# Cordless lifting magnet for a crane hook

## Who needs it
- Steel stockholders and fabrication shops that move plate and bar with an overhead crane and one operator.
- Their cranes have no power outlet at the hook, and a trailing cable gets cut.
- Each magnet is ordered singly and looked after on the customer's site, with ordinary hand tools.
- We expect to build 60 a year.

## What it lifts
- 5,000 kg of flat steel, 20 mm thick or more.
- 2,500 kg of round bar, 200 to 600 mm in diameter.
- Breakaway force at least three times the rated load, as EN 13155 asks, across 0.4 mm of scale or air and down to a low battery.
- Load-bearing parts take twice the working load without lasting deformation.

## Safety
- A flat battery or a broken lead must not drop the load.
- No release while the load hangs. Release takes two deliberate actions.

## Duty
- 600 lifts on a charge; on or off within 2 s.
- Recharged within 10 hours from a 230 V, 50 Hz socket.
- Pull can be reduced, to take one sheet from a stack.
- Worked from the unit and by radio remote.

## Size and fit
- Within 1,500 x 620 mm in plan, lifting gear aside.
- No more than 600 kg.
- No more than 1,700 mm from the load's surface to the seat of the hook.
- Hangs on single hooks to DIN 15401, up to No. 10.

## Place of work
- Outdoors in rain, and among stacked steel that it will knock against.
- One person can change the batteries without taking off the lifting gear, and lifts no more than 15 kg at a time.

## Design

## What has to hold, and how hard

- **Breakaway, flat:** 3 x 5,000 kg x 9.81 = 147 kN.
- **Breakaway, round:** 3 x 2,500 kg x 9.81 = 74 kN.
- **Lifting gear:** 5,000 kg plus a magnet of about 520 kg gives 54 kN, and 108 kN at twice the load.

## Five choices that set the layout

| Question | Chosen | Alternative | Why it loses |
|---|---|---|---|
| What holds the load | Permanent magnets, switched by a current pulse | Electromagnet | It needs current throughout the lift; a broken lead drops the load |
| Pole pattern | 20 square poles, north and south like a chessboard | Two long poles | 1,150 x 20 mm of plate at 2 T passes 46 mWb, worth at most 73 kN |
| Lifting point | Yoke over the housing | Post through the housing | It would split the 363 x 233 mm battery pack and block its drawer |
| Coil supply | Five groups in turn, about 100 A each | All at once | About 500 A from 24 Ah batteries |
| Landing signal | Lifting beam that floats on a spring | Load cell in the sling | Its signal must cross an endlessly turning swivel |

## Twenty poles for a 20 mm plate

The plate's thickness limits the pull. A 95 mm pole with three neighbours can send 3 x 95 x 20 mm x 2 T = 11.4 mWb through the plate. Its flat face, less bevel and screw bores, is 5,660 mm², so it pulls 9.1 kN. The four corner poles have two neighbours and pull 4.1 kN. Together that is about 162 kN. Across 0.4 mm of air on a low battery I estimate 155 kN.

The inner 30 mm of each shoe slopes up by 6 mm, so the two rows form a shallow V. Its flanks, 10 to 40 mm from the middle, are tangent to bars of about 100 to 400 mm. Larger bars rest on the flanks' outer edges.

## Turning the magnetism round

Each pole is backed by an AlNiCo block, 86 mm square and 35 mm thick, and ringed by four neodymium magnets. The block has 7,250 mm² at about 1.25 T, or 9.1 mWb. The magnets have 4 x 85 x 20 mm at about 1.38 T, or 9.4 mWb before losses in the glue gaps. Off, the two nearly cancel; on, they add.

A coil of 75 turns at 80 A, which I expect from a low battery, gives 6,000 ampere-turns. Over 35 mm that is 171 kA/m, about three times the coercivity of AlNiCo 5. Five groups at 0.2 s each take 1 s.

Six 12 V, 24 Ah lead-acid blocks make 72 V. They weigh 42 kg, which the mass limit allows. A lift uses 5 x (12 + 9) = 105 A s, so 86,400 A s gives 823 lifts at full capacity.

## Carrying 54 kN past the batteries

Two 20 mm uprights stand 3 mm clear of the hood, and a 30 mm cross beam passes through slots in them. Each side carries 27 kN.

- **Beam:** in the hollow beside the hump, 27 kN x 77 mm on a 59 x 30 mm section gives 120 MPa. With the curve's effect I estimate 146 MPa.
- **Uprights:** 21 mm of plate remains above each slot. The R6 slot corners are estimated at 156 MPa.
- **Feet:** two 16 mm dowels a side take the shear, 27,000 / (2 x 201) = 67 MPa. Three M16 screws hold each foot to the body.
- **Poles:** at 9.1 kN, the M12 tie screw sees 9,100 / 84 = 108 MPa.

The sling is bought and certified: 13 mm chain, rated 6.7 t, with a swivel and a master link up to 140 mm wide inside.

## Knowing that the load has landed

With the sling slack, the beam floats on a plunger and a 129 N spring. A lift raises it 12 mm to the slots' upper ends. After 5 mm two inductive switches lose sight of the plunger's cup, and a gate behind the controller blocks release unless both say landed. A cross pin ties the plunger to the beam, so a stuck plunger or broken spring can't report a false landing. Downward, the beam lands on the slots after 8 mm, before the plunger bottoms at 10 mm.

## Batteries that one person can change

The pack is a drawer on acetal runners. It slides 518 mm out at the rear while the yoke stays on, and the 7 kg blocks are lifted out singly, the rear row first; the front row, still partly under the hood, is then slid to the rear of the tray. Each end panel hooks onto two pins and is held by two captive screws. A low and a high louvre let out heat and battery gas.

The guard rail stands 71 mm beyond the body's ends and 83 mm beyond its sides, outside the yoke's feet.

## Making sixty a year

Only the coil former, at 1,200 a year, earns a mould. The rest suits general machines.

| Pieces | Material | Process, and what it asks |
|---|---|---|
| Magnet body | S235 | Flame-cut and milled; R12 pocket corners |
| Pole cores, shoes | S235 | Sawn, milled, ground; all shoes finished together |
| Pole grid | Stainless 304 | Laser; non-magnetic, squares the cores |
| Coil former | PA6-GF30 | Moulded; 0.8° draft in the bore |
| Uprights, feet | S355 | Laser-cut and milled; milled; welded together |
| Cross beam | S690QL | Plasma-cut, then milled all round |
| Rail | S235 tube | Two equal bent halves, welded |
| Hood, panels, tray, straps | DC01 | Laser and brake; reliefs where folds meet |
| Drawer runners, guides | Acetal; aluminium 6061-T6 | Milled bar |
| Plunger, its guide | Stainless 303; brass C360 | Turned |

Magnets, batteries, charger, switches, connectors and radio receiver are bought.

## Wires

Coil leads run in a 28 x 16 mm duct in the pocket's floor and rise through one sealed gland. Power leads are 6 mm², clipped to the deck beside the drawer. Hood and both end panels have their own earth leads. The rear cover's leads unplug, so it can be put aside.

## Order of assembly

1. With the pocket upward, fit coils, AlNiCo, grid and cores; add the neodymium, pot, fit the shoes and grind them to one plane.
2. Turn the body over; fit boards and the loaded battery drawer on the open deck. In the battery string, the link fuse goes in last and comes out first.
3. Fit the landing detector in the upturned hood, then the hood.
4. Pin the beam to the plunger, close the uprights onto it, and add rail and sling.
5. Wire and hook on the end panels.

## Check against the brief

| Target | Verdict |
|---|---|
| 147 kN on plate | To be tested: 155 kN estimated at 0.4 mm, low battery |
| 74 kN on bar | Missed off centre: over 80 kN estimated on a centred bar, to be tested, but a bar more than about 5 mm off could drop |
| Twice the load, no lasting set | Missed locally: the master link, estimated at 900 MPa at 54 kN, yields locally at proof load. It needs thicker bar, to be sized for 108 kN and still to fit coupler and hook. The plunger's seat in the beam is estimated at 230 MPa at 54 kN, so 2 x 230 = 460 MPa at proof load: S355 has only 345 MPa at this thickness and its notches would yield, but the beam's S690QL has 690 MPa. Not shown for the uprights: 2 x 156 = 312 MPa at the slot corners is too close to S355's 345 MPa for an estimate, so these corners have to be worked out in detail, and the plate thickened if they yield |
| Holds without power | Met: current only switches |
| No release in the air; two actions | Interlock and two buttons provided; to be tested |
| 600 lifts | 17.5 of 24 Ah; to be tested in cold and with age |
| Switching in 2 s | 1 s calculated; to be tested |
| Recharge in 10 h | 24 Ah / 3 A = 8 h, plus the final stage; to be tested |
| Reduced pull | Four-position selector; to be tested |
| Panel and radio control | Panel met; radio receiver fitted, and bought with a hand-held remote whose four buttons repeat pick-up, magnetise, unlock and release; to be tested |
| 1,500 x 620 mm | Met as drawn: 1,332 x 547 mm; the centring guides, when folded away and in use, must fit the 36 mm left on each side |
| 600 kg | Met as drawn: about 520 kg, which leaves 80 kg for the guides and the thicker link |
| 1,700 mm to the hook | Met: about 1,470 mm |
| Hook to No. 10 | To be tested on a No. 10 hook: the link is 140 mm wide inside, but 106 mm at the end that sits on the hook |
| Rain and knocks | Seals, drains and rail provided; to be tested |
| Battery change, 15 kg | Met: 7 kg each, yoke stays on |
| Care with hand tools | Met for the batteries: 3 and 4 mm hex keys and a 10 mm spanner. Missed for worn pole shoes, which are ground together on a machine: the cores must be ground to one plane and the shoes to one thickness instead, so that new shoes need only be screwed on |

Two other weak spots remain. Across 0.6 mm of air on a low battery I expect only 141 kN, so the contact face must be clean. The shallow V doesn't centre a bar: the operator must do that within about 5 mm. A steeper V would cost pull on large bars. Nobody can be relied on to hit 5 mm by eye, and a bar held off centre could drop, so the body needs centring guides along its long sides that fold away for plate; at its ends they would miss a 600 mm bar, of which 2,500 kg is only 1.13 m long. Their shape for bars of 200 to 600 mm has to be worked out, and the pull tested at the largest offset they allow.

The model below still has the 26 mm master link, no centring guides, and shoes that are ground together. I won't release it for building until all three are put right and the uprights' slot corners are shown to hold.

design.py (build123d, millimetres) builds the pieces and their assembly, and ends with product, the parts list, where each made piece names the folder of its shop programs. Its other words: bodies: what moves as one, the first standing still; joins: how the copies of a body hold; joints: a tree, each at 0 in the pose drawn; after: joints that move first; holds_by: the pair that keeps a setting, or hand, or load; stops: copies that meet at the end of a range; followers: pushed along until they touch; springs: their two ends; cables: drawn only; order: each copy with the way it comes from, and how far; show: about six seconds of the product at work; in_place: wound, tied or threaded where it sits; yearly: how many are made in a year; spec: the ratings, loads, sizes and flows of such a product; drives: what moves each axis; tools: tool points with their payload. Part 1 of 3:

FILE: design.py
"""Battery electro-permanent lifting magnet, 5,000 kg on flat steel and 2,500 kg on round.

X runs along the body with the control panel at +X; the pole faces stand on z = 0.
"""

import math

from build123d import *


# ---- Magnet body
BODY_L, BODY_W = 1190, 380
DECK = 135  # top of the body
STEP_W, STEP_H = 4, 22  # step along each top edge, for the hood's skirt
EDGE = 1  # chamfer on the deck, and lead-in of the pocket
BREAK, CORNER_R = 0.4, 2  # cut edges that a hand meets are broken, and milled corners rounded
POCKET_R = 12
DUCT_L, DUCT_W, DUCT_H = 970, 28, 16  # wire duct in the pocket's floor
GLAND_X, GLAND_D = 275, 25  # the coil leads rise through an M25 x 1.5 gland
COIL_LEAD, GLAND_RING = 4.2, 5.3  # 4 mm2 over its insulation, and the radius on which the gland's six holes lie
WEEP_D, WEEPS = 8, [(x, y) for x in (-315, 315) for y in (-170, 170)]  # drain the housing, and open under the body
TAP_DEPTH = {4: 12, 6: 14, 8: 19, 10: 21, 12: 24, 16: 34}  # blind threads by size
CLEAR = {3: 3.4, 4: 4.5, 5: 5.5, 6: 6.6, 8: 9, 10: 11, 12: 13.5, 16: 17.5}  # ISO 273 medium

# ---- Poles: 2 x 10, north and south like a chessboard
# Potted and with their shoes on, all twenty are ground to one plane within 0.05.
# Calculated across 0.4 mm of air, they pull 160 kN on 20 mm plate (155 kN on a low battery), and over 80 kN on bar of 200 to 600 mm.
# Switched off, each AlNiCo block takes back all the flux of its fixed magnets, and under 0.2 kN is left.
# A group of four coils (75 turns each, 0.63 ohm with battery and leads) rises to about 100 A in 0.2 s or less. Five groups make the pulse of 1 s.
# The controller meters each group's charge at the shunts, and ends its pulse at 12 A s to magnetise and 9 A s to release.
# One charge of the batteries gives about 800 cycles.
POLE, POLE_R, POLE_PITCH, POLE_COLUMNS = 95, 4, 115, 10
SHOE_H, CORE_H, NECK_H, ALNICO_H = 25, 30, 5, 35  # the core's neck reaches into the coil
POLE_LEAD = 1  # lead-in of the cores, into the grid and for the fixed magnets
GRID_T, GRID_PLAY, POUR_D = 3, 0.1, 22  # the grid places and squares the cores; the resin passes it at the crossings
END_ROOM = 0.4  # at each end of the pocket, for the scatter of the grid's length; the resin fills it
VEE_W, VEE_H = 30, 6  # the two rows of shoes make a shallow V, whose flanks lie close to a round bar
SHOE_SCREW_X, SHOE_BORE, SHOE_BORE_H = 28, 18, 11
TIE_BORE, TIE_BORE_H = 20, 18
ALNICO, ALNICO_R = 86, 3
NEO_L, NEO_H, GLUE = 85, 20, 0.25
FORMER_BORE, FORMER_SLEEVE, FORMER_RIM = 86.5, 90.5, 113.5
FORMER_H, FORMER_WALL, FORMER_LIP, FORMER_DRAFT, FORMER_ROOT = 39.8, 1.6, 1.2, 0.8, 0.6
WIRE_D, WINDING, TURNS = 2.24, 111.5, 75  # five layers
RESIN_BACK = 0.5  # the resin stands this far behind the cores
POLE_GAP = POLE_PITCH - POLE
FIELD_L = POLE_COLUMNS * POLE_PITCH
POCKET_L, POCKET_W = FIELD_L + 2 * END_ROOM, 2 * POLE_PITCH
CORE_TOP = SHOE_H + CORE_H
GRID_Z, POCKET_TOP = CORE_TOP - GRID_T, CORE_TOP + NECK_H + ALNICO_H
POLE_XS = [(k - (POLE_COLUMNS - 1) / 2) * POLE_PITCH for k in range(POLE_COLUMNS)]
POLES = [(x, side * POLE_PITCH / 2) for x in POLE_XS for side in (-1, 1)]
CROSSINGS = [(k * POLE_PITCH - FIELD_L / 2, side * POLE_PITCH) for k in range(POLE_COLUMNS + 1) for side in (-1, 0, 1)]
GROUP_XS = [x + POLE_PITCH / 2 for x in POLE_XS[::2]]
# Fixed magnets as (x, y, turn): thick ones between two poles, thin ones between a pole and the frame.
SHARED_MAGNETS = [(x, 0, 0) for x in POLE_XS] + [(x + POLE_PITCH / 2, y, 90) for x, y in POLES[:-2]]
WALL_MAGNETS = [(x, math.copysign(POCKET_W / 2 - POLE_GAP / 4, y), 0) for x, y in POLES] + [
    (end * (FIELD_L / 2 - POLE_GAP / 4), y, 90) for end in (-1, 1) for _, y in POLES[:2]]

# ---- Yoke
YOKE_TOP = 530
UPRIGHT_T, UPRIGHT_Y = 20, 192  # thickness, and the inner face
UPRIGHT_FOOT_W, UPRIGHT_NECK_W, UPRIGHT_TOP_W, UPRIGHT_CLIP = 166, 94, 56, 17
PLATE_EDGE = 1.5
WELD_PREP = 7  # bevel on both faces at the foot; the weld that fills it is left out
FOOT_L, FOOT_W, FOOT_LOW, FOOT_TOP, FOOT_PAD = 170, 45, 53, 108, 10
FOOT_SCREW_Z, FOOT_SCREW_XS, FOOT_DOWEL_XS = 75, (-60, 0, 60), (-30, 30)
FOOT_BORE, FOOT_BORE_H = 26, 17
DOWEL_D, DOWEL_L, DOWEL_SLIP, DOWEL_DEPTH, DOWEL_VENT = 16, 50, 0.05, 26, 5
DOWEL_SLOT, DOWEL_LEAD = 1.2, 1  # the foot's second hole is longer by as much, for the error in pitch
# With 54 kN in the eye: 146 MPa in the beam's hollow, and 156 MPa in the upper corners of the slots.
BEAM_T, BEAM_L, BEAM_Z = 30, 474, 449  # BEAM_Z: its underside as it floats on the plunger, with the sling slack
TONGUE_H, HUMP_H, HUMP_HALF, HUMP_R = 48, 129, 180, 95
EYE_H, EYE_D = 91, 23
BEAM_LIFT = 12  # until the tongues bear on the upper ends of the slots
BEAM_SINK = 8  # until they land on the lower ends, which take a knock from the hook
SLOT_W, SLOT_R = BEAM_T + 1, 6  # milled
TONGUE_RELIEF = [UPRIGHT_Y - 2, UPRIGHT_Y + UPRIGHT_T + 2]  # between these, the tongue's edges are bevelled to clear the slot's corners
KEEPER_Y, KEEPER_H, KEEPER_SET = 221.5, 34, 4  # cross bolt through each tongue, in a slot by which it is set to the welded upright
UPRIGHT_Z = FOOT_TOP + FOOT_PAD
SLOT_LOW, SLOT_TOP = BEAM_Z - BEAM_SINK, BEAM_Z + TONGUE_H + BEAM_LIFT

# ---- Guard rail
RAIL_L, RAIL_W, RAIL_Z = 1332, 547, 104
RAIL_D, RAIL_WALL, RAIL_R, RAIL_GAP = 26.9, 2.6, 50, 0.1
VENT_D, VENT_X = 3, 40  # lets the air out when the loop is welded shut
BRACKET_XS, BRACKET_Z = (-510, -170, 170, 510), 50
BRACKET_L, BRACKET_H, BRACKET_T, BRACKET_SCREW_X = 64, 30, 6, 19
BRACKET_SLOT, SHIM_T = (14, 10), 2  # the welded loop goes on with room to spare, and is shimmed to suit
STRUT_W, STRUT_T = 18, 10
RAIL_X, RAIL_Y = (RAIL_L - RAIL_D) / 2, (RAIL_W - RAIL_D) / 2

# ---- Housing. Each end panel hooks onto two pins under the roof and is held by two screws, so that hood and yoke stay on for service.
SHEET, BEND_R = 2, 2
FOLD = SHEET + BEND_R  # outside radius of a bend
RELIEF = 3
HOOD_L, HOOD_H, HOOD_T, HOOD_R = 790, 284, 3, 3
SKIRT = 20  # below the deck; its corners are cut off by as much
HOOD_SCREW_XS, HOOD_SCREW_Z = (-300, -150, 150, 300), 125
CAP_AT, CAP_D, CAP_HOLE = (287, 139), 38, 32  # radio window in the roof
HOOD_W, ROOF = BODY_W - 2 * STEP_W + 2 * HOOD_T, DECK + HOOD_H
INSIDE_W, CEILING = HOOD_W - 2 * HOOD_T, ROOF - HOOD_T
PANEL_X, PANEL_RETURN, PANEL_GAP = 381, 20, 4
PANEL_W, PANEL_H, PANEL_MID = INSIDE_W - 2 * PANEL_GAP, CEILING - DECK - 2 * PANEL_GAP, (CEILING - DECK) / 2
SEAL_W, SEAL_T, SEAL_CORNER = 8, 6, 8  # soft foam, 15 kPa at a quarter; squeezed by a third in the gap
HOOK_RETURN, HOOK_BACK, HOOK_X, HOOK_SLOT, HOOK_SWING = 46, 38, 145, (12, 7.5), 12
FIX_X, FIX_Y = 163, 15  # the panels' screws
CAPTIVE_L, CAPTIVE_THREAD, CAPTIVE_WAIST, CAPTIVE_ROOM = 16, 6, 3.8, (5.4, 7)  # undone, they hang in the panel's thread, and pull its foot out
CONTROL_PITCH, CONTROL_ROWS, CONTROL_HOLE, CONTROL_KEY = 46, (190, 229), 22.6, (3.3, 1.7)  # hole and key notch to IEC 60947-5-1
BUTTON_BEZEL, SELECTOR_BEZEL, KEY_PLAY = 25, 27, 0.3
TICK_R, TICK_L, TICK_W, TICK_DEPTH = 16, 4, 0.8, 0.3  # round the force level selector
GAUGE_AT, GAUGE_W, GAUGE_H, GAUGE_CUT = (-126, 248), 66, 48, (60, 40)
INLET_AT, INLET_CUT, INLET_SCREW_X = (100, 70), (27.5, 32), 20  # IEC 60320 C14
ISOLATOR_AT, ISOLATOR_HOLE, ISOLATOR_KEY = (-70, 190), 40.4, (6.3, 3.3)
COVER_SOCKET_AT = (-135, 220)
LOUVRES_AT, LOUVRE, LOUVRE_CUT, LOUVRE_DEPTH = ((-80, 90), (80, 205)), 109, 92, 19  # low and high, for battery gas
SILL_L, SILL_H, SILL_BACK = 346, 28, 22  # the angle behind the control panel
LEDGE_W, LEDGE_SCREW_XS, LEDGE_SCREW_BACK = 32, (-80, 80), 20  # where the sill and the board plate lie on the deck
CLINCH_HOLE = {3: 4.2, 5: 7.1}  # for standoffs; studs go into holes of their own size. The heads that clinch are left out
WELD_FLANGE, WELD_FLANGE_D = 1, 13  # of the studs that are welded on inside; spacers, lugs and clips seat on it
# Seen from outside: lower row pick-up, magnetise, unlock, release; upper row power, alarm, then the two selectors.
CONTROLS = [((1.5 - k) * CONTROL_PITCH, y) for y in CONTROL_ROWS for k in range(4)]
BUTTONS, SELECTORS = CONTROLS[:6], CONTROLS[6:]
BUTTON_TRAVEL, SELECTOR_TURN, CONTROL_DEPTH = 3, 135, 37
TICKS = [Location(SELECTORS[1], 90 + (k / 3 - 0.5) * SELECTOR_TURN) * Pos(TICK_R + TICK_L / 2, 0) for k in range(4)]
FIXINGS = [(-FIX_X, FIX_Y), (FIX_X, FIX_Y)]

# ---- Battery pack: a drawer that slides out at the rear
# It rides on two acetal runners between two guides. A pin in each runner's nose holds it down, and stops it 518 mm out,
# with its centre of mass 55 mm short of the deck's end. The batteries are then lifted out one by one, the rear row first.
TRAY_L, TRAY_W, TRAY_LIP, TRAY_SIDE, TRAY_UP = 370, 240, 32, 56, 3
WALL_W, WALL_WING_Z, WALL_H = 320, 42, 215  # the rear end widens above its bend
RUNNER_W, RUNNER_H, RUNNER_NOSE, RUNNER_THREAD = 16, 30, 183, 20
RUNNER_STUD_XS, RUNNER_BORE, RUNNER_BORE_H = (-150, -50, 50, 150), 16, 9
TRACK_W, TRACK_PLAY, TRACK_SCREW_XS, TRACK_SCREW_IN = 20, 1, (-305, -80, 160), 13  # the guides
GROOVE_W, GROOVE_DEPTH, GROOVE_END = 8, 6, -345
STOP_PIN_X, STOP_PIN_D, STOP_PIN_L, STOP_PIN_SEAT = 172, 6, 22, 5.8
FASCIA_T, FASCIA_LOW, FASCIA_H, FASCIA_LEDGE = 3, 2, 45, 36  # the drawer's front
HANDLE_L, HANDLE_H, HANDLE_D, HANDLE_BACK = 120, 45, 10, 22
BATTERY_L, BATTERY_W, BATTERY_H, BATTERY_GAP = 181, 77, 167, 1
POST_IN, POST_Y, POST_H = 13.5, 25, 2  # the M5 terminals: from the end, from the middle, above the lid
MAT_T, GUARD_T, GUARD_W = 3, 2, 260
PAD_W, PAD_T, PAD_SQUEEZE = 20, 16, 4  # soft foam, 15 kPa at a quarter: 70 N each
LINK_W, LINK_T, LINK_FUSE_H = 14, 2, 8
BOOT_D, BOOT_H, BOOT_L, BOOT_WALL, BOOT_SLEEVE = 16, 11.5, 26, 1.2, 9.4  # over each end of the string
STRAP_W, STRAP_T, STRAP_STUD_Z, STRAP_HOOK, STRAP_RAMP = 60, 3, 43, 12, 16  # pushed sideways, its sloping slots draw it down on its pad
GROMMET_AT, GROMMET_HOLE = (141, 177), 20
TRAY_Z, TRACK_Y, RUNNER_TAIL = DECK + TRAY_UP, TRAY_W / 2 + RUNNER_W + TRACK_PLAY, SILL_BACK + SHEET - PANEL_X
FASCIA_BACK = SILL_BACK + SHEET - FASCIA_T
RUNNER_SCREWS, TRAY_SCREWS = [[(side * y, RUNNER_H / 2) for side in (-1, 1)] for y in ((TRAY_W + RUNNER_W) / 2, TRACK_Y + TRACK_SCREW_IN)]
TRACK_SCREWS = [(x, y) for y, _ in TRAY_SCREWS for x in TRACK_SCREW_XS]
BATTERY_X, BATTERY_Z = (BATTERY_L + BATTERY_GAP) / 2, TRAY_Z + SHEET + MAT_T
BATTERY_YS = [k * (BATTERY_W + BATTERY_GAP) for k in (-1, 0, 1)]
PACK_W, LID_Z = 3 * BATTERY_W + 2 * BATTERY_GAP, BATTERY_Z + BATTERY_H
GUARD_Z = LID_Z + PAD_T - PAD_SQUEEZE
STRAP_TOP = GUARD_Z + GUARD_T + STRAP_T
POST_X, POST_Z = BATTERY_GAP / 2 + POST_IN, LID_Z + POST_H
POST_YS = sorted(y + side * POST_Y for y in BATTERY_YS for side in (-1, 1))
LINK_PITCH = 2 * POST_X

# ---- On the board plate and on the drawer's wall (x across, y up from the foot)
RACK_X, RACK_W, RACK_H = 189, 300, 265  # the board plate's front face, and its size
CHEEK_FOOT, CHEEK_KNEE, CHEEK_TOP, RACK_LEDGE_L = 70, 35, 22, 218
BOARD_T, STANDOFF_L = 1.6, 10
PULSE_AT, PULSE_SIZE = (0, 95), (280, 120)
PULSE_HOLES = [(x, y) for x in (-134, 0, 134) for y in (-54, 54)]
BRIDGE_XS, TERMINAL_Y = [34 * k - 85 for k in range(7)], -48  # half bridges: five for the groups, two for the common lead
PHASE_TERMINALS = [(x, TERMINAL_Y) for x in (sum(BRIDGE_XS[5:]) / 2, *BRIDGE_XS[:5])]  # the common lead first
PLUS_TERMINAL, MINUS_TERMINAL = (-127, 34), (-127, -14)
PULSE_LINK, GAUGE_PLUG, RIBBON_CORES = (-24, 50), (105, 52), 16
CONTROL_AT, CONTROL_SIZE = (-45, 203), (160, 76)
CONTROL_HOLES = [(x, y) for x in (-75, 75) for y in (-33, 33)]
PANEL_PLUGS = [(17 * k - 59.5, y) for y in (17, 30) for k in range(4)]  # in the order of CONTROLS
CONTROL_LINK, SENSOR_PLUGS, RADIO_PLUG = (21, -30), [(60, 30), (36, 30)], (60, 15)
RECEIVER_AT, RECEIVER_SIZE, RECEIVER_PITCH = (110, 210), (50, 66, 22), 80
CHARGER_AT, CHARGER_SIZE, CHARGER_PITCH, CHARGER_PLUG = (0, 85), (190, 100, 55), (206, 70), (14, 24, 14)
FUSE_AT, FUSE_SIZE, FUSE_PITCH = (65, GROMMET_AT[1]), (62, 40, 30), 76
SOCKET_AT, SOCKET_SIZE, SOCKET_PITCH, PLUG_L = (-40, GROMMET_AT[1]), (48, 37, 16), 52, 33
RECEIVER_HOLES = [(RECEIVER_AT[0], RECEIVER_AT[1] + side * RECEIVER_PITCH / 2) for side in (-1, 1)]
CHARGER_HOLES = [(CHARGER_AT[0] + a * CHARGER_PITCH[0] / 2, CHARGER_AT[1] + b * CHARGER_PITCH[1] / 2) for a in (-1, 1) for b in (-1, 1)]
FUSE_HOLES = [(FUSE_AT[0] + side * FUSE_PITCH / 2, FUSE_AT[1]) for side in (-1, 1)]
SOCKET_HOLES = [(SOCKET_AT[0], SOCKET_AT[1] + side * SOCKET_PITCH / 2) for side in (-1, 1)]
WALL_STUDS = CHARGER_HOLES + FUSE_HOLES + SOCKET_HOLES
STANDOFFS = [(at[0] + x, at[1] + y) for at, holes in ((PULSE_AT, PULSE_HOLES), (CONTROL_AT, CONTROL_HOLES)) for x, y in holes]
TAB_T = 2  # mounting tabs of the bought units
SILL_SCREW_X, RACK_SCREW_X = PANEL_X - SILL_BACK - LEDGE_SCREW_BACK, RACK_X - SHEET + LEDGE_SCREW_BACK

# ---- Earthing and cable clips
LUG_L, LUG_T, LUG_BARREL = 18, 1, 3.5  # ring terminals: to the end of the barrel
POWER_LEAD, POWER_LUG_T, POWER_LUG_BARREL = 4.8, 1.7, 5.5
COVER_EARTH, PANEL_EARTH, HOOD_EARTH = (50, 70), (-110, 90), (-300, 120)  # a stud on each, by its height above the deck
DECK_EARTHS = [(-240, -165), (-130, 168), (262, 168)]  # for the rear cover, the hood and the control panel
WIDE_CLIP, SLIM_CLIP, BAND_W, BAND_T = 10, 5, 10, 1.2  # nylon P-clips
CLIP_REACH, CLIP_LEGS = 8, 2 * BAND_T + 0.2  # from the cable's edge to the screw; both legs together
AISLE_Y, AISLE_CLIP_XS = -178, (-190, 0, 190)  # the two power leads run along the deck, beside the drawer
LOOM_CLIP_AT, MAINS_CLIP_AT, SENSOR_CLIP_AT = (70, 110), (100, 125), (110, 140)

# ---- Landing detector, under the roof. The beam floats on a sprung plunger, whose cup two inductive switches see until it has risen 5 mm.
# The plunger is pinned to the beam, so that a lift draws it up even if it sticks or its spring breaks; at full lift the cup is clear of both faces.
MOUNT_L, MOUNT_W, MOUNT_T = 110, 70, 3
SPACER_L, SPACER_D = 10, 10  # clinched into the mount
MOUNT_STUDS = [(x, y) for x in (-43, 43) for y in (-24, 24)]
BLOCK, BLOCK_H, BLOCK_BORE, BLOCK_EDGE, DRAIN_D = 60, 65, 38, 0.5, 3
GUIDE_NECK, GUIDE_PROUD = 24, 2
GUIDE_FLANGE, GUIDE_FLANGE_H, GUIDE_SEAT, GUIDE_SPIGOT_H, GUIDE_SCREW = 62, 5, 40, 7, 17.5
PLUNGER_D, PLUNGER_PLAY = 14, 0.08
PLUNGER_LIFT, PLUNGER_SINK = BEAM_LIFT + 2, BEAM_SINK + 2  # the beam always reaches its stop first
CUP_D, CUP_BORE, CUP_CROWN = 32, 25, 3
SEAT_L, SEAT_W, SEAT_DEPTH = 40, 18, 45  # the rod floats in this seat, which runs along the beam to ease the notch
DRAW_PIN_H, DRAW_HOLE = 35, 8  # it floats on its ISO 8752 pin too, whose hole lies well above the beam's loaded lower edge
SPRING_PIN_D = 5  # nominal diameter: that of the drilled hole
SPRING_PIN_L = 28  # length
SPRING_PIN_WALL = 1  # wall thickness
SPRING_PIN_CHAMFER = 1  # length of the tapered ends
SPRING_PIN_SLOT = 0.6  # slot width, fitted
RING_CORD, RING_GROOVE_D, RING_GROOVE_W, RING_DOWN = 2, 17.4, 2.8, 4
WASHER_T, WASHER_SQUEEZE = 4, 1.3
# 8 N/mm, and 129 N as drawn. Beam and swivel alone leave it 2 mm up, and the whole sling takes it 4 mm down.
SPRING_D, SPRING_WIRE, SPRING_COILS, SPRING_FREE, SPRING_L = 24, 2.8, 7, 56, 40
SENSOR_D, SENSOR_L, SENSOR_GAP, SENSOR_TRIP = 12, 50, 1.5, 5  # M12 x 1
MOUNT_Z = CEILING - WELD_FLANGE - SPACER_L
BLOCK_TOP = MOUNT_Z - MOUNT_T
CUP_TOP = MOUNT_Z - GUIDE_SPIGOT_H - PLUNGER_LIFT
SPRING_Z = CUP_TOP - CUP_CROWN - SPRING_L
BLOCK_DEPTH, PLUNGER_Z = BLOCK_TOP - SPRING_Z, SPRING_Z + PLUNGER_SINK
CUP_H, SENSOR_Z = CUP_TOP - PLUNGER_Z, PLUNGER_Z + SENSOR_TRIP
PLUNGER_L, DRAW_HOLE_Z = BEAM_Z + SEAT_DEPTH - PLUNGER_Z, BEAM_Z + DRAW_PIN_H - PLUNGER_Z
GUIDE_H = ROOF + GUIDE_PROUD - MOUNT_Z
GUIDE_SEAT_H = CEILING - (WASHER_T - WASHER_SQUEEZE) - MOUNT_Z
GUIDE_SCREWS = [(a * GUIDE_SCREW, b * GUIDE_SCREW) for a in (-1, 1) for b in (-1, 1)]

# ---- Sling. Each ring lies in its own XZ plane and pulls along Z; radii are to the middle of the bar.
JAW_PIN, JAW_GAP, JAW_EAR, JAW_EAR_T, JAW_THROAT, JAW_TOP = 22, BEAM_T + 3, 54, 18, 61, 89
SHANK_D, SHANK_TOP, SWIVEL_COLLAR_H = 24, 146, 24
BOW_R, BOW_Z, BOW_D, BOW_FOOT = 40, 176, 22, 33
COUPLER_R, COUPLER_Z, COUPLER_D, COUPLER_PIN, KNUCKLE_D, KNUCKLE_T = 27, 27, 16, 12, 26, 11
CHAIN_D, CHAIN_PITCH, CHAIN_R = 13, 41, 16
# The master link is 140 wide inside, for a crane hook to DIN 15401, up to No. 10. It stays elastic at 54 kN, and keeps its shape to 141 kN.
PEAR_D, PEAR_WIDE, PEAR_NARROW, PEAR_L = 26, 83, 66, 120
TAG_D, TAG_T, TAG_HOLE, TAG_RING, TAG_WIRE, TAG_LINK = 38, 2, 7, 36, 3, 5
CLIP_WIRE, CLIP_PLAY, CLIP_X = 4, 0.5, JAW_GAP / 2 + JAW_EAR_T + 4
CHAIN_STRAIGHT = CHAIN_PITCH + CHAIN_D - 2 * CHAIN_R
JAW_LEAN, SWIVEL_TURN, CLIP_TURN = 64, 48, -47
UPPER_SWING, UPPER_TWIST, UPPER_FOLD, UPPER_PLAY = -111, -34, 18, 1.9
CHAIN_SWINGS, CHAIN_TWIST, CHAIN_PLAY = (-17, -38, 14, -32, 6, 15, -1), -2, 0.1
LOWER_SWING, LOWER_TWIST, LOWER_FOLD, LOWER_PLAY = 15, -18, -6, 0.5
PEAR_SWING, PEAR_TWIST, PEAR_PLAY = -88, -26, 0.5

# ---- Standard fasteners: head diameter, head height, key
CAP_HEAD = {4: (7, 4, 3), 5: (8.5, 5, 4), 8: (13, 8, 6), 10: (16, 10, 8), 12: (18, 12, 10), 16: (24, 16, 14)}
BUTTON_HEAD = {4: (7.6, 2.2, 2.5), 5: (9.5, 2.75, 3), 6: (10.5, 3.3, 4)}
NUT = {3: (5.5, 2.4), 10: (16, 8.4)}  # across flats, height
FLANGE_NUT = {4: (7, 4.6, 10), 5: (8, 5, 11.8), 6: (10, 6, 14.2)}  # across flats, height, flange
WASHER = {8: (16, 8.4, 1.6)}  # ISO 7089: outside, inside, thickness
SPRING_WASHER = {5: (9.2, 5.1, 1.2), 6: (11.8, 6.1, 1.6)}  # DIN 127 B: outside, inside, thickness
PITCH = {4: 0.7, 5: 0.8, 6: 1}

UP = (Align.CENTER, Align.CENTER, Align.MIN)
DOWN = (Align.CENTER, Align.CENTER, Align.MAX)
HALF_TURNS = (Rot(0, 0, 0), Rot(0, 0, 180))


def blind_hole(at, into, d, depth):
    """A flat-bottomed hole from a point, as a solid to subtract."""
    return Solid.make_cylinder(d / 2, depth, Plane(at, z_dir=into))


def fold(at, outward, height, t=SHEET, r=BEND_R):
    """Section of a flange that turns up from a sheet on z = 0; its bend begins at the point given."""
    with BuildSketch(Plane(at, x_dir=outward, z_dir=Vector(outward).cross(Vector(0, 0, 1)))) as section:
        with BuildLine():
            RadiusArc((0, 0), (r + t, r + t), -(r + t))
            Polyline((r + t, r + t), (r + t, height), (r, height), (r, r + t))
            RadiusArc((r, r + t), (0, t), r)
            Line((0, t), (0, 0))
        make_face()
    return section.sketch


def clip_screw(d):
    """From the cable's axis to the screw of its P-clip."""
    return d / 2 + CLIP_REACH


def square(side, radius, z):
    with BuildSketch(Plane.XY.offset(z)) as outline:
        RectangleRounded(side, side, radius)
    return outline.sketch


# ======================================================================== Magnet


def deck_holes():
    """(x, y, thread) of the blind holes in the deck."""
    ledges = [(x, y) for x in (RACK_SCREW_X, SILL_SCREW_X) for y in LEDGE_SCREW_XS]
    clips = [(x, AISLE_Y + clip_screw(WIDE_CLIP), 4) for x in AISLE_CLIP_XS]
    return [(x, y, 6) for x, y in ledges + TRACK_SCREWS + DECK_EARTHS] + clips


def side_holes():
    """(x, distance of the face from the middle, z, thread) of the blind holes in each long side."""
    return ([(x, BODY_W / 2 - STEP_W, HOOD_SCREW_Z, 6) for x in HOOD_SCREW_XS]
            + [(x + side * BRACKET_SCREW_X, BODY_W / 2, BRACKET_Z, 8) for x in BRACKET_XS for side in (-1, 1)]
            + [(x, BODY_W / 2, FOOT_SCREW_Z, 16) for x in FOOT_SCREW_XS])


def make_magnet_body():
    with BuildPart() as body:
        for width, top in ((BODY_W, DECK - STEP_H), (BODY_W - 2 * STEP_W, DECK)):
            with BuildSketch(Plane.XY.offset(SHOE_H)):
                RectangleRounded(BODY_L, width, CORNER_R)
            extrude(amount=top - SHOE_H)
        chamfer(body.faces().sort_by(Axis.Z)[-1].edges(), EDGE)
        with BuildSketch(Plane.YZ):
            with Locations(*[(side * BODY_W / 2, DECK - STEP_H) for side in (-1, 1)]):
                RegularPolygon(BREAK, 4)
        extrude(amount=BODY_L / 2, both=True, mode=Mode.SUBTRACT)
        with BuildSketch(Plane.XY.offset(SHOE_H)):
            RectangleRounded(POCKET_L, POCKET_W, POCKET_R)
        extrude(amount=POCKET_TOP - SHOE_H, mode=Mode.SUBTRACT)
        chamfer(body.faces().sort_by(Axis.Z)[0].edges(), EDGE)
        with BuildSketch(Plane.XY.offset(POCKET_TOP)):
            SlotOverall(DUCT_L, DUCT_W)
        extrude(amount=DUCT_H, mode=Mode.SUBTRACT)
        holes = [blind_hole((x, y, POCKET_TOP), (0, 0, 1), 12, TAP_DEPTH[12]) for x, y in POLES]
        holes += [blind_hole((x, y, DECK), (0, 0, -1), d, TAP_DEPTH[d]) for x, y, d in deck_holes()]
        holes += [blind_hole((GLAND_X, 0, DECK), (0, 0, -1), GLAND_D, DECK - POCKET_TOP)]
        holes += [blind_hole((x, y, DECK), (0, 0, -1), WEEP_D, DECK) for x, y in WEEPS]
        for side in (-1, 1):
            holes += [blind_hole((x, side * y, z), (0, -side, 0), d, TAP_DEPTH[d]) for x, y, z, d in side_holes()]
            holes += [blind_hole((x, side * BODY_W / 2, FOOT_SCREW_Z), (0, -side, 0), DOWEL_D, DOWEL_DEPTH) for x in FOOT_DOWEL_XS]
        add(holes, mode=Mode.SUBTRACT)
        underside = body.faces().sort_by(Axis.Z)[0]
        chamfer([edge for edge in underside.edges().filter_by(GeomType.CIRCLE) if edge.is_closed], BREAK)  # the drains' mouths
    return body.part


def make_pole_core():
    with BuildPart() as core:
        extrude(square(POLE, POLE_R, 0), CORE_H)
        chamfer(core.edges().filter_by(Plane.XY), POLE_LEAD)
        extrude(square(ALNICO, ALNICO_R, CORE_H), NECK_H)
        with Locations(Plane.XY.rotated((180, 0, 0))):
            CounterBoreHole(CLEAR[12] / 2, TIE_BORE / 2, TIE_BORE_H)
            with GridLocations(2 * SHOE_SCREW_X, 0, 2, 1):
                Hole(5, TAP_DEPTH[10])
    return core.part


def make_pole_shoe():
    """Its bevel is on the -Y side."""
    with BuildPart() as shoe:
        extrude(square(POLE, POLE_R, 0), SHOE_H)
        with BuildSketch(Plane.YZ):
            Polygon((-POLE / 2, VEE_H), (-POLE / 2, 0), (VEE_W - POLE / 2, 0), align=None)
        extrude(amount=POLE / 2, both=True, mode=Mode.SUBTRACT)
        with Locations(Plane.XY.rotated((180, 0, 0))):
            with GridLocations(2 * SHOE_SCREW_X, 0, 2, 1):
                CounterBoreHole(CLEAR[10] / 2, SHOE_BORE / 2, SHOE_BORE_H)
    return shoe.part


def make_pole_grid():
    """Not magnetic. Its webs keep every gap wider than the magnet that goes into it."""
    with BuildPart() as grid:
        with BuildSketch():
            Rectangle(FIELD_L - 2 * GRID_PLAY, POCKET_W - 2 * GRID_PLAY)
            with Locations(*POLES):
                RectangleRounded(POLE + 2 * GRID_PLAY, POLE + 2 * GRID_PLAY, POLE_R, mode=Mode.SUBTRACT)
            with Locations(*CROSSINGS):
                Circle(POUR_D / 2, mode=Mode.SUBTRACT)
        extrude(amount=GRID_T)
    return grid.part


def make_alnico_block():
    with BuildPart() as block:
        extrude(square(ALNICO, ALNICO_R, 0), ALNICO_H)
        Hole(CLEAR[12] / 2)
    return block.part


def make_fixed_magnet(gap):
    with BuildPart() as magnet:
        Box(NEO_L, gap - 2 * GLUE, NEO_H, align=DOWN)
    return magnet.part


def former_round(side):
    """Corner radius of the former's outline at that width: all are concentric with the AlNiCo's corners."""
    return ALNICO_R + (side - ALNICO) / 2


def former_bore():
    mouth = FORMER_BORE + 2 * FORMER_H * math.tan(math.radians(FORMER_DRAFT))
    with BuildPart() as bore:
        loft([square(mouth, former_round(mouth), 0), square(FORMER_BORE, former_round(FORMER_BORE), FORMER_H)], ruled=True)
    return bore.part


def former_spool():
    """The former before its bore. The cheeks thin toward the rim, for draft."""
    rows = [(FORMER_RIM, 0), (FORMER_RIM, FORMER_LIP), (FORMER_SLEEVE, FORMER_WALL)]
    rows += [(side, FORMER_H - z) for side, z in reversed(rows)]
    with BuildPart() as spool:
        loft([square(side, former_round(side), z) for side, z in rows], ruled=True)
        levels = spool.edges().filter_by(Plane.XY).group_by(Axis.Z)
        fillet(levels[2] + levels[3], FORMER_ROOT)
    return spool.part


def make_coil_former():
    with BuildPart() as former:
        add(former_spool())
        add(former_bore(), mode=Mode.SUBTRACT)
    return former.part


def make_winding():
    with BuildPart() as winding:
        with BuildSketch(Plane.XY.offset(FORMER_WALL)):
            RectangleRounded(WINDING, WINDING, former_round(WINDING))
            RectangleRounded(FORMER_SLEEVE, FORMER_SLEEVE, former_round(FORMER_SLEEVE), mode=Mode.SUBTRACT)
        extrude(amount=FORMER_H - 2 * FORMER_WALL)
        fillet(winding.edges().filter_by(Plane.XY), WIRE_D / 2)
    return winding.part


def make_potting():
    """The resin round the cores and fixed magnets; what runs on between the coils and into the duct is left out."""
    with BuildPart() as resin:
        with BuildSketch(Plane.XY.offset(CORE_TOP)):
            RectangleRounded(POCKET_L, POCKET_W, POCKET_R)
            with Locations(*POLES):
                RectangleRounded(POLE, POLE, POLE_R, mode=Mode.SUBTRACT)
        extrude(amount=RESIN_BACK - CORE_H)
        with BuildSketch(Plane.XY.offset(GRID_Z)):
            Rectangle(POCKET_L, POCKET_W)
            with Locations(*CROSSINGS):
                Circle(POUR_D / 2, mode=Mode.SUBTRACT)
        extrude(amount=GRID_T, mode=Mode.SUBTRACT)
        for magnets, gap in ((SHARED_MAGNETS, POLE_GAP), (WALL_MAGNETS, POLE_GAP / 2)):
            with Locations(*[Location((x, y, GRID_Z), turn) for x, y, turn in magnets]):
                Box(NEO_L, gap, NEO_H, align=DOWN, mode=Mode.SUBTRACT)
    return resin.part


# ======================================================================== Yoke


def upright_outline():
    height = YOKE_TOP - UPRIGHT_Z
    half = [(UPRIGHT_FOOT_W / 2, 0), (UPRIGHT_NECK_W / 2, height - UPRIGHT_CLIP), (UPRIGHT_TOP_W / 2, height)]
    with BuildSketch() as outline:
        Polygon(*half, *[(-x, y) for x, y in reversed(half)], align=None)
    return outline.sketch


def slot_outline():
    with BuildSketch() as outline:
        with Locations((0, (SLOT_LOW + SLOT_TOP) / 2 - UPRIGHT_Z)):
            RectangleRounded(SLOT_W, SLOT_TOP - SLOT_LOW, SLOT_R)
    return outline.sketch


def make_upright():
    with BuildPart() as upright:
        extrude(upright_outline(), UPRIGHT_T)
        chamfer(upright.edges().filter_by(Plane.XY), PLATE_EDGE)
        extrude(slot_outline(), UPRIGHT_T, mode=Mode.SUBTRACT)
        with BuildSketch(Plane.YZ):
            with Locations((0, 0), (0, UPRIGHT_T)):
                RegularPolygon(WELD_PREP, 4)
        extrude(amount=UPRIGHT_FOOT_W, both=True, mode=Mode.SUBTRACT)
    return upright.part


def dowel_seats():
    """One round and one long, seen from the foot's back."""
    with BuildSketch(Plane.XZ) as seats:
        with Locations((FOOT_DOWEL_XS[0], 0)):
            Circle((DOWEL_D + DOWEL_SLIP) / 2)
        with Locations((FOOT_DOWEL_XS[1], 0)):
            SlotCenterToCenter(DOWEL_SLOT, DOWEL_D + DOWEL_SLIP)
    return seats.sketch


def make_yoke_foot():
    """Its back lies on y = 0, with the screws on z = 0."""
    low, top = FOOT_LOW - FOOT_SCREW_Z, FOOT_TOP - FOOT_SCREW_Z
    pad = UPRIGHT_Y + UPRIGHT_T - BODY_W / 2
    with BuildPart() as foot:
        with BuildSketch(Plane.YZ):
            Polygon((0, low), (FOOT_W, low), (FOOT_W, top), (pad + FOOT_PAD, top), (pad, top + FOOT_PAD), (0, top + FOOT_PAD), align=None)
        extrude(amount=FOOT_L / 2, both=True)
        extrude(dowel_seats(), -DOWEL_DEPTH, mode=Mode.SUBTRACT)
        chamfer([edge for mouth in foot.faces().sort_by(Axis.Y)[0].inner_wires() for edge in mouth.edges()], DOWEL_LEAD)
        with Locations(Plane((0, FOOT_W, 0), x_dir=(1, 0, 0), z_dir=(0, 1, 0))):
            with Locations(*[(x, 0) for x in FOOT_SCREW_XS]):
                CounterBoreHole(CLEAR[16] / 2, FOOT_BORE / 2, FOOT_BORE_H)
            with Locations(*[(x, 0) for x in FOOT_DOWEL_XS]):
                Hole(DOWEL_VENT / 2)
    return foot.part


def beam_outline():
    """The hump and the hollow beside it are two arcs that meet tangentially."""
    rise = HUMP_H - TONGUE_H
    share = HUMP_R / ((HUMP_HALF ** 2 + rise ** 2) / (2 * rise))
    turn = (share * HUMP_HALF, HUMP_H - share * rise)
    with BuildSketch() as outline:
        with BuildLine():
            Polyline((-HUMP_HALF, TONGUE_H), (-BEAM_L / 2, TONGUE_H), (-BEAM_L / 2, 0), (BEAM_L / 2, 0), (BEAM_L / 2, TONGUE_H), (HUMP_HALF, TONGUE_H))
            TangentArc((HUMP_HALF, TONGUE_H), turn, tangent=(-1, 0))
            ThreePointArc(turn, (0, HUMP_H), (-turn[0], turn[1]))
            TangentArc((-HUMP_HALF, TONGUE_H), (-turn[0], turn[1]), tangent=(1, 0))
        make_face()
        ends = outline.vertices().group_by(Axis.X)
        fillet(ends[0] + ends[-1], CORNER_R)
    return outline.sketch


def tongue_relief():
    """A vee groove with round ends, sunk into z = 0."""
    with BuildPart() as groove:
        with BuildSketch(Plane.YZ.offset(TONGUE_RELIEF[0])):
            Polygon((-SLOT_R, 0), (0, -SLOT_R), (SLOT_R, 0), align=None)
        extrude(amount=TONGUE_RELIEF[1] - TONGUE_RELIEF[0])
        with Locations(*[(x, 0) for x in TONGUE_RELIEF]):
            Cone(0, SLOT_R, SLOT_R, align=DOWN)
    return groove.part


def plunger_seat():
    """Its mouth, in the beam's straight edge."""
    with BuildSketch(Plane((0, 0, BEAM_T / 2), x_dir=(1, 0, 0), z_dir=(0, 1, 0))) as mouth:
        SlotOverall(SEAT_L, SEAT_W)
    return mouth.sketch


def make_cross_beam():
    with BuildPart() as beam:
        extrude(beam_outline(), BEAM_T, dir=(0, 0, 1))
        chamfer(beam.edges().filter_by(Plane.XY), PLATE_EDGE)
        with Locations((0, EYE_H, BEAM_T)):
            Hole(EYE_D / 2)
        with Locations(*[Location((0, y, z), (over, 0, turn)) for y in (0, TONGUE_H) for z, over in ((0, 180), (BEAM_T, 0)) for turn in (0, 180)]):
            add(tongue_relief(), mode=Mode.SUBTRACT)
        with Locations((0, DRAW_PIN_H, BEAM_T)):
            Hole(SPRING_PIN_D / 2)
        with BuildSketch():
            with Locations((-KEEPER_Y, KEEPER_H), (KEEPER_Y, KEEPER_H)):
                SlotCenterToCenter(KEEPER_SET, CLEAR[10])
        extrude(amount=BEAM_T, mode=Mode.SUBTRACT)
        chamfer([edge for face in beam.faces().filter_by(Plane.XY) for mouth in face.inner_wires() for edge in mouth.edges()], BREAK)
        extrude(plunger_seat(), SEAT_DEPTH, mode=Mode.SUBTRACT)
        chamfer(beam.faces().sort_by(Axis.Y)[0].inner_wires()[0].edges(), EDGE)
    return beam.part


# ======================================================================== Guard rail


def make_rail_half():
    with BuildPart() as rail:
        with BuildLine() as path:
            FilletPolyline((RAIL_GAP / 2, -RAIL_Y), (RAIL_X, -RAIL_Y), (RAIL_X, RAIL_Y), (RAIL_GAP / 2, RAIL_Y), radius=RAIL_R)
        with BuildSketch(Plane((RAIL_GAP / 2, -RAIL_Y, 0), z_dir=(1, 0, 0))):
            Circle(RAIL_D / 2)
            Circle(RAIL_D / 2 - RAIL_WALL, mode=Mode.SUBTRACT)
        sweep(path=path.line)
        add(blind_hole((VENT_X, -RAIL_Y, 0), (0, 0, -1), VENT_D, RAIL_D), mode=Mode.SUBTRACT)
    return rail.part


def bracket_outline():
    with BuildSketch() as outline:
        RectangleRounded(BRACKET_L, BRACKET_H, 3)
        with GridLocations(2 * BRACKET_SCREW_X, 0, 2, 1):
            SlotOverall(*BRACKET_SLOT, mode=Mode.SUBTRACT)
    return outline.sketch


def make_bracket_plate():
    with BuildPart() as plate:
        extrude(bracket_outline(), BRACKET_T)
    return plate.part


def make_bracket_shim():
    with BuildPart() as shim:
        extrude(bracket_outline(), SHIM_T)
    return shim.part


def make_bracket_strut():
    """From the middle of its plate outward and up to the saddle that takes the tube."""
    tube = (RAIL_Y - BODY_W / 2 - SHIM_T - BRACKET_T, RAIL_Z - BRACKET_Z)
    slant = math.atan2(tube[1], tube[0])
    root, dx, dy = STRUT_W / 2 / math.cos(slant), STRUT_W / 2 * math.sin(slant), STRUT_W / 2 * math.cos(slant)
    with BuildPart() as strut:
        with BuildSketch():
            Polygon((0, -root), (tube[0] + dx, tube[1] - dy), (tube[0] - dx, tube[1] + dy), (0, root), align=None)
            with Locations(tube):
                Circle(RAIL_D / 2, mode=Mode.SUBTRACT)
        extrude(amount=STRUT_T)
    return strut.part


# ======================================================================== Housing
# Folded pieces lie with the outer face of their base on z = 0 and their flanges toward +Z.


def folded_hood():
    """The hood before its rim is brushed."""
    flat, depth = HOOD_W / 2 - HOOD_T - HOOD_R, HOOD_H + SKIRT
    with BuildPart() as hood:
        with BuildSketch():
            Rectangle(HOOD_L, 2 * flat)
            Circle(GUIDE_NECK / 2 + 1, mode=Mode.SUBTRACT)
            with Locations((CAP_AT[0], -CAP_AT[1])):
                Circle(CAP_HOLE / 2, mode=Mode.SUBTRACT)
        extrude(amount=HOOD_T)
        for side in (-1, 1):
            extrude(fold((0, side * flat, 0), (0, side, 0), depth, HOOD_T, HOOD_R), HOOD_L / 2, both=True)
        chamfer(hood.edges().filter_by(Axis.Y).group_by(Axis.Z)[-1], SKIRT)
        with BuildSketch(Plane.XZ):
            with Locations(*[(x, ROOF - HOOD_SCREW_Z) for x in HOOD_SCREW_XS]):
                Circle(CLEAR[6] / 2)
        extrude(amount=HOOD_W, both=True, mode=Mode.SUBTRACT)
    return hood.part


def make_hood():
    with BuildPart() as hood:
        add(folded_hood())
        skins = hood.faces().sort_by(SortBy.AREA)[-10:]  # three walls and two bends, inside and out
        chamfer([edge for skin in skins for edge in skin.outer_wire().edges() if edge.length < HOOD_L - SKIRT], BREAK)
    return hood.part


def panel_pan():
    """What both end panels share: a face with four returns, which carry the seal; the deep one at the top hooks on. y is the height above the deck."""
    half_w, half_h = PANEL_W / 2 - FOLD, PANEL_H / 2 - FOLD
    with BuildPart() as pan:
        with BuildSketch() as face:
            with Locations((0, PANEL_MID)):
                Rectangle(2 * half_w, 2 * half_h)
            chamfer(face.vertices(), RELIEF)
            with Locations(*FIXINGS):
                Circle(5 / 2, mode=Mode.SUBTRACT)  # M5
        extrude(amount=SHEET)
        for side, depth in ((-1, PANEL_RETURN), (1, HOOK_RETURN)):
            extrude(fold((0, PANEL_MID + side * half_h, 0), (0, side, 0), depth), half_w - RELIEF, both=True)
            extrude(fold((side * half_w, PANEL_MID, 0), (side, 0, 0), PANEL_RETURN), half_h - RELIEF, both=True)
        with BuildSketch(Plane.XZ):
            with Locations((-HOOK_X, HOOK_BACK), (HOOK_X, HOOK_BACK)):
                SlotOverall(*HOOK_SLOT)
        extrude(amount=-HOOD_H, mode=Mode.SUBTRACT)
    return pan.part


def keyed_round(d, key):
    """A circle with a key of that width and height at its top."""
    with BuildSketch() as outline:
        Circle(d / 2)
        Rectangle(key[0], d / 2 + key[1], align=(Align.CENTER, Align.MIN))
    return outline.sketch


def control_pan():
    """The control panel before its ticks."""
    with BuildPart() as panel:
        add(panel_pan())
        with BuildSketch():
            with Locations(*BUTTONS):
                Circle(CONTROL_HOLE / 2)
            with Locations(*SELECTORS):
                add(keyed_round(CONTROL_HOLE, CONTROL_KEY))
            with Locations(GAUGE_AT):
                RectangleRounded(*GAUGE_CUT, 1)
        extrude(amount=SHEET, mode=Mode.SUBTRACT)
    return panel.part


def make_control_panel():
    with BuildPart() as panel:
        add(control_pan())
        with Locations(*TICKS):
            Box(TICK_L, TICK_W, TICK_DEPTH, align=UP, mode=Mode.SUBTRACT)
    return panel.part


def make_rear_cover():
    with BuildPart() as cover:
        add(panel_pan())
        with BuildSketch():
            with Locations(INLET_AT):
                RectangleRounded(*INLET_CUT, 2)
                with GridLocations(2 * INLET_SCREW_X, 0, 2, 1):
                    Circle(CLEAR[3] / 2)
            with Locations(ISOLATOR_AT):
                add(keyed_round(ISOLATOR_HOLE, ISOLATOR_KEY))
            with Locations(*LOUVRES_AT):
                RectangleRounded(LOUVRE_CUT, LOUVRE_CUT, 1)
        extrude(amount=SHEET, mode=Mode.SUBTRACT)
    return cover.part


def make_panel_seal():
    """At its free size. The blocks in its corners close the gaps between the panel's returns."""
    with BuildPart() as seal:
        with BuildSketch():
            RectangleRounded(PANEL_W + 2 * SEAL_T, PANEL_H + 2 * SEAL_T, 3)
            Rectangle(PANEL_W, PANEL_H - 2 * SEAL_CORNER, mode=Mode.SUBTRACT)
            Rectangle(PANEL_W - 2 * SEAL_CORNER, PANEL_H, mode=Mode.SUBTRACT)
        extrude(amount=SEAL_W)
    return seal.part


def ledge(length):
    """The flange by which an upright sheet is screwed to the deck."""
    with BuildPart() as flange:
        extrude(fold((0, FOLD, 0), (0, -1, 0), LEDGE_W), length / 2, both=True)
        add([blind_hole((x, 0, LEDGE_SCREW_BACK), (0, 1, 0), CLEAR[6], SHEET) for x in LEDGE_SCREW_XS], mode=Mode.SUBTRACT)
    return flange.part


def make_sill():
    with BuildPart() as sill:
        with BuildSketch() as face:
            with Locations((0, FOLD)):
                Rectangle(SILL_L, SILL_H - FOLD, align=(Align.CENTER, Align.MIN))
            fillet(face.vertices().group_by(Axis.Y)[-1], 5)
            with Locations(*FIXINGS):
                Circle(CLINCH_HOLE[5] / 2, mode=Mode.SUBTRACT)
        extrude(amount=SHEET)
        add(ledge(SILL_L))
    return sill.part


def make_board_plate():
    """Two cheeks stand on the deck and brace it."""
    half = RACK_W / 2 - FOLD
    with BuildPart() as plate:
        with BuildSketch():
            Rectangle(2 * half, RACK_H, align=(Align.CENTER, Align.MIN))
            Rectangle(RACK_LEDGE_L, 2 * FOLD, mode=Mode.SUBTRACT)
            with GridLocations(RACK_LEDGE_L + RELIEF, 0, 2, 1):
                SlotOverall(2 * (FOLD + RELIEF), RELIEF, rotation=90, mode=Mode.SUBTRACT)
            for holes, d in ((STANDOFFS, CLINCH_HOLE[3]), (RECEIVER_HOLES, 4)):
                with Locations(*holes):
                    Circle(d / 2, mode=Mode.SUBTRACT)
        extrude(amount=SHEET)
        add(ledge(RACK_LEDGE_L))
        for side in (-1, 1):
            extrude(fold((side * half, RACK_H / 2, 0), (side, 0, 0), CHEEK_FOOT), RACK_H / 2, both=True)
        with BuildSketch(Plane.YZ):
            Polygon((CHEEK_KNEE, CHEEK_FOOT), (RACK_H, CHEEK_TOP), (RACK_H, CHEEK_FOOT), align=None)
        extrude(amount=RACK_W, both=True, mode=Mode.SUBTRACT)
    return plate.part


def make_battery_tray():
    """Its sides carry the runners and the straps. The rear end rises as a wall for charger and fuses."""
    half_l, half_w = TRAY_L / 2 - FOLD, TRAY_W / 2 - FOLD
    with BuildPart() as tray:
        with BuildSketch() as floor:
            Rectangle(2 * half_l, 2 * half_w)
            chamfer(floor.vertices(), 2 * RELIEF)
        extrude(amount=SHEET)
        for side in (-1, 1):
            extrude(fold((0, side * half_w, 0), (0, side, 0), TRAY_SIDE), half_l - 2 * RELIEF, both=True)
        with BuildSketch(Plane.XZ):
            with Locations((-BATTERY_X, STRAP_STUD_Z), (BATTERY_X, STRAP_STUD_Z)):
                Circle(6 / 2)
            with Locations(*[(x, RUNNER_H / 2 - TRAY_UP) for x in RUNNER_STUD_XS]):
                Circle(5 / 2)
        extrude(amount=TRAY_W, both=True, mode=Mode.SUBTRACT)
        for end, height in ((1, TRAY_LIP), (-1, WALL_WING_Z)):
            extrude(fold((end * half_l, 0, 0), (end, 0, 0), height), half_w - 2 * RELIEF, both=True)
        with BuildSketch(Plane((-TRAY_L / 2, 0, 0), x_dir=(0, -1, 0), z_dir=(-1, 0, 0))):
            with Locations((0, (WALL_H + WALL_WING_Z) / 2)):
                RectangleRounded(WALL_W, WALL_H - WALL_WING_Z, 5)
            for holes, d in ((WALL_STUDS, 4), ([GROMMET_AT], GROMMET_HOLE)):
                with Locations(*holes):
                    Circle(d / 2, mode=Mode.SUBTRACT)
        extrude(amount=-SHEET)
    return tray.part


def drawer_bar(width):
    """Runner and guide lie along X, with their inner faces on z = 0; turned over, each serves the other side."""
    with BuildPart() as bar:
        with Locations(((RUNNER_TAIL + RUNNER_NOSE) / 2, 0)):
            Box(RUNNER_NOSE - RUNNER_TAIL, RUNNER_H, width, align=UP)
    return bar.part

def make_drawer_runner():
    with BuildPart() as runner:
        add(drawer_bar(RUNNER_W))
        with Locations(*[(x, 0, RUNNER_W) for x in RUNNER_STUD_XS]):
            CounterBoreHole(CLEAR[5] / 2, RUNNER_BORE / 2, RUNNER_BORE_H)
        with Locations((STOP_PIN_X, 0, RUNNER_W)):
            Hole(STOP_PIN_SEAT / 2)
        add(blind_hole((RUNNER_TAIL, 0, RUNNER_W / 2), (1, 0, 0), 6, RUNNER_THREAD), mode=Mode.SUBTRACT)
    return runner.part


def make_drawer_guide():
    """Its groove is shut at the rear."""
    with BuildPart() as guide:
        add(drawer_bar(TRACK_W))
        with BuildSketch():
            with Locations(((GROOVE_END + RUNNER_NOSE) / 2, 0)):
                SlotCenterToCenter(RUNNER_NOSE - GROOVE_END, GROOVE_W)
        extrude(amount=GROOVE_DEPTH, mode=Mode.SUBTRACT)
        add([blind_hole((x, -RUNNER_H / 2, TRACK_SCREW_IN), (0, 1, 0), CLEAR[6], RUNNER_H) for x in TRACK_SCREW_XS], mode=Mode.SUBTRACT)
        add(blind_hole((RUNNER_TAIL, 0, TRACK_SCREW_IN), (1, 0, 0), 6, TAP_DEPTH[6]), mode=Mode.SUBTRACT)
    return guide.part


def make_drawer_front():
    """It joins the runners, is screwed to the guides when the drawer is home, and carries the handle and the rear cover's standoffs."""
    bend = FASCIA_H - 2 * FASCIA_T
    with BuildPart() as front:
        with BuildSketch() as face:
            with Locations((0, FASCIA_LOW)):
                Rectangle(SILL_L, bend - FASCIA_LOW, align=(Align.CENTER, Align.MIN))
            fillet(face.vertices().group_by(Axis.Y)[0], 3)
            for holes, d in ((FIXINGS, CLINCH_HOLE[5]), (RUNNER_SCREWS + TRAY_SCREWS, CLEAR[6])):
                with Locations(*holes):
                    Circle(d / 2, mode=Mode.SUBTRACT)
        extrude(amount=FASCIA_T)
        extrude(fold((0, bend, 0), (0, 1, 0), FASCIA_LEDGE, FASCIA_T, FASCIA_T), SILL_L / 2, both=True)
        add([blind_hole((side * HANDLE_L / 2, FASCIA_H, HANDLE_BACK), (0, -1, 0), CLEAR[5], FASCIA_T) for side in (-1, 1)], mode=Mode.SUBTRACT)
    return front.part


def make_drawer_handle():
    """A bought bow handle, tapped M5 in both feet."""
    crown = HANDLE_H - HANDLE_D / 2
    with BuildPart() as handle:
        with BuildLine(Plane.XZ) as path:
            FilletPolyline((-HANDLE_L / 2, 0), (-HANDLE_L / 2, crown), (HANDLE_L / 2, crown), (HANDLE_L / 2, 0), radius=1.5 * HANDLE_D)
        with BuildSketch():
            with Locations((-HANDLE_L / 2, 0)):
                Circle(HANDLE_D / 2)
        sweep(path=path.line)
        add([blind_hole((side * HANDLE_L / 2, 0, 0), (0, 0, 1), 5, 12) for side in (-1, 1)], mode=Mode.SUBTRACT)
    return handle.part


def make_battery_strap():
    flat, stud = TRAY_W / 2 - STRAP_T, STRAP_TOP - TRAY_Z - STRAP_STUD_Z
    with BuildPart() as strap:
        Box(STRAP_W, 2 * flat, STRAP_T, align=UP)
        for side in (-1, 1):
            extrude(fold((0, side * flat, 0), (0, side, 0), stud + STRAP_HOOK, STRAP_T, STRAP_T), STRAP_W / 2, both=True)
        chamfer(strap.edges().filter_by(Axis.Y).group_by(Axis.Z)[-1], STRAP_HOOK / 2)
        with BuildSketch(Plane.XZ):
            SlotCenterPoint((-STRAP_RAMP / 2, stud + PAD_SQUEEZE / 2), (0, stud), CLEAR[6])
            with Locations((-STRAP_RAMP, stud + PAD_SQUEEZE + STRAP_HOOK / 2)):
                SlotCenterToCenter(STRAP_HOOK, CLEAR[6], rotation=90)
        extrude(amount=TRAY_W, both=True, mode=Mode.SUBTRACT)
    return strap.part


def make_battery_mat():
    with BuildPart() as mat:
        with BuildSketch():
            RectangleRounded(TRAY_L - 2 * FOLD, TRAY_W - 2 * FOLD, 6)
        extrude(amount=MAT_T)
    return mat.part


def make_battery_pad():
    with BuildPart() as pad:
        with BuildSketch():
            RectangleRounded(PAD_W, PACK_W, 4)
        extrude(amount=PAD_T)
    return pad.part


def make_terminal_guard():
    """It keeps fingers and tools off the 72 V links, and lies between the straps' legs."""
    with BuildPart() as guard:
        with BuildSketch():
            RectangleRounded(2 * BATTERY_X + STRAP_W, PACK_W, 4)
            RectangleRounded(2 * BATTERY_X - STRAP_W - 1, GUARD_W, 4)
        extrude(amount=GUARD_T)
    return guard.part


def make_battery_link():
    with BuildPart() as link:
        with BuildSketch():
            SlotCenterToCenter(LINK_PITCH, LINK_W)
            with GridLocations(LINK_PITCH, 0, 2, 1):
                Circle(CLEAR[5] / 2, mode=Mode.SUBTRACT)
        extrude(amount=LINK_T)
    return link.part


def make_link_fuse():
    """Bought; it joins the two rows of batteries."""
    with BuildPart() as fuse:
        add(make_battery_link())
        Box(LINK_PITCH / 2, LINK_W, LINK_FUSE_H, align=UP)
    return fuse.part


def make_terminal_boot():
    """Bought; it stands on the battery's lid over post, screw and lug, and its sleeve points to +X."""
    axis = POST_H + POWER_LUG_BARREL / 2 + 0.1
    with BuildPart() as boot:
        Cylinder(BOOT_D / 2, BOOT_H, align=UP)
        fillet(boot.edges().sort_by(Axis.Z)[-1], BOOT_WALL)
        add(blind_hole((0, 0, axis), (1, 0, 0), BOOT_SLEEVE, BOOT_L))
        Cylinder(BOOT_D / 2 - BOOT_WALL, BOOT_H - BOOT_WALL, align=UP, mode=Mode.SUBTRACT)
        add([blind_hole((0, 0, axis), (1, 0, 0), d, length) for d, length in ((BOOT_SLEEVE - 2 * BOOT_WALL, LUG_L + 1), (POWER_LEAD, BOOT_L))], mode=Mode.SUBTRACT)
    return boot.part


def board(size, holes):
    with BuildPart() as laminate:
        with BuildSketch():
            RectangleRounded(*size, 2)
            with Locations(*holes):
                Circle(3.2 / 2, mode=Mode.SUBTRACT)
        extrude(amount=BOARD_T)
    return laminate.part


def make_pulse_board():
    return board(PULSE_SIZE, PULSE_HOLES)


def make_control_board():
    return board(CONTROL_SIZE, CONTROL_HOLES)


# ======================================================================== Landing detector


def make_detector_mount():
    with BuildPart() as mount:
        with BuildSketch():
            RectangleRounded(MOUNT_L, MOUNT_W, 6)
            Circle(BLOCK_BORE / 2 + 0.25, mode=Mode.SUBTRACT)
            with Locations(*GUIDE_SCREWS):
                Circle(CLEAR[4] / 2, mode=Mode.SUBTRACT)
            with Locations(*MOUNT_STUDS):
                Circle(SPACER_D / 2, mode=Mode.SUBTRACT)
        extrude(amount=MOUNT_T)
    return mount.part


def make_detector_block():
    """Its top face lies on z = 0. A switch screws in from each side, until its face stands clear in the bore."""
    with BuildPart() as block:
        Box(BLOCK, BLOCK, BLOCK_H, align=DOWN)
        Hole(BLOCK_BORE / 2, BLOCK_DEPTH)
        chamfer(block.faces().sort_by(Axis.Z)[-1].edges(), BLOCK_EDGE)
        with Locations(*GUIDE_SCREWS):
            Hole(4 / 2, TAP_DEPTH[4])
        add(blind_hole((0, -BLOCK / 2, SENSOR_Z - BLOCK_TOP), (0, 1, 0), SENSOR_D, BLOCK), mode=Mode.SUBTRACT)  # M12 x 1
        Hole(DRAIN_D / 2)  # drain and breather
    return block.part


def guide_profile():
    """(radius, z) of the guide's outside, from the neck down to the spigot; z = 0 is the flange's underside."""
    neck, spigot = GUIDE_NECK / 2, BLOCK_BORE / 2 - 0.05
    return [(neck - 1, GUIDE_H), (neck, GUIDE_H - 1), (neck, GUIDE_SEAT_H), (GUIDE_SEAT / 2, GUIDE_SEAT_H), (GUIDE_SEAT / 2, GUIDE_FLANGE_H),
            (GUIDE_FLANGE / 2, GUIDE_FLANGE_H), (GUIDE_FLANGE / 2, 0), (spigot, 0), (spigot, 0.5 - GUIDE_SPIGOT_H), (spigot - 0.5, -GUIDE_SPIGOT_H)]
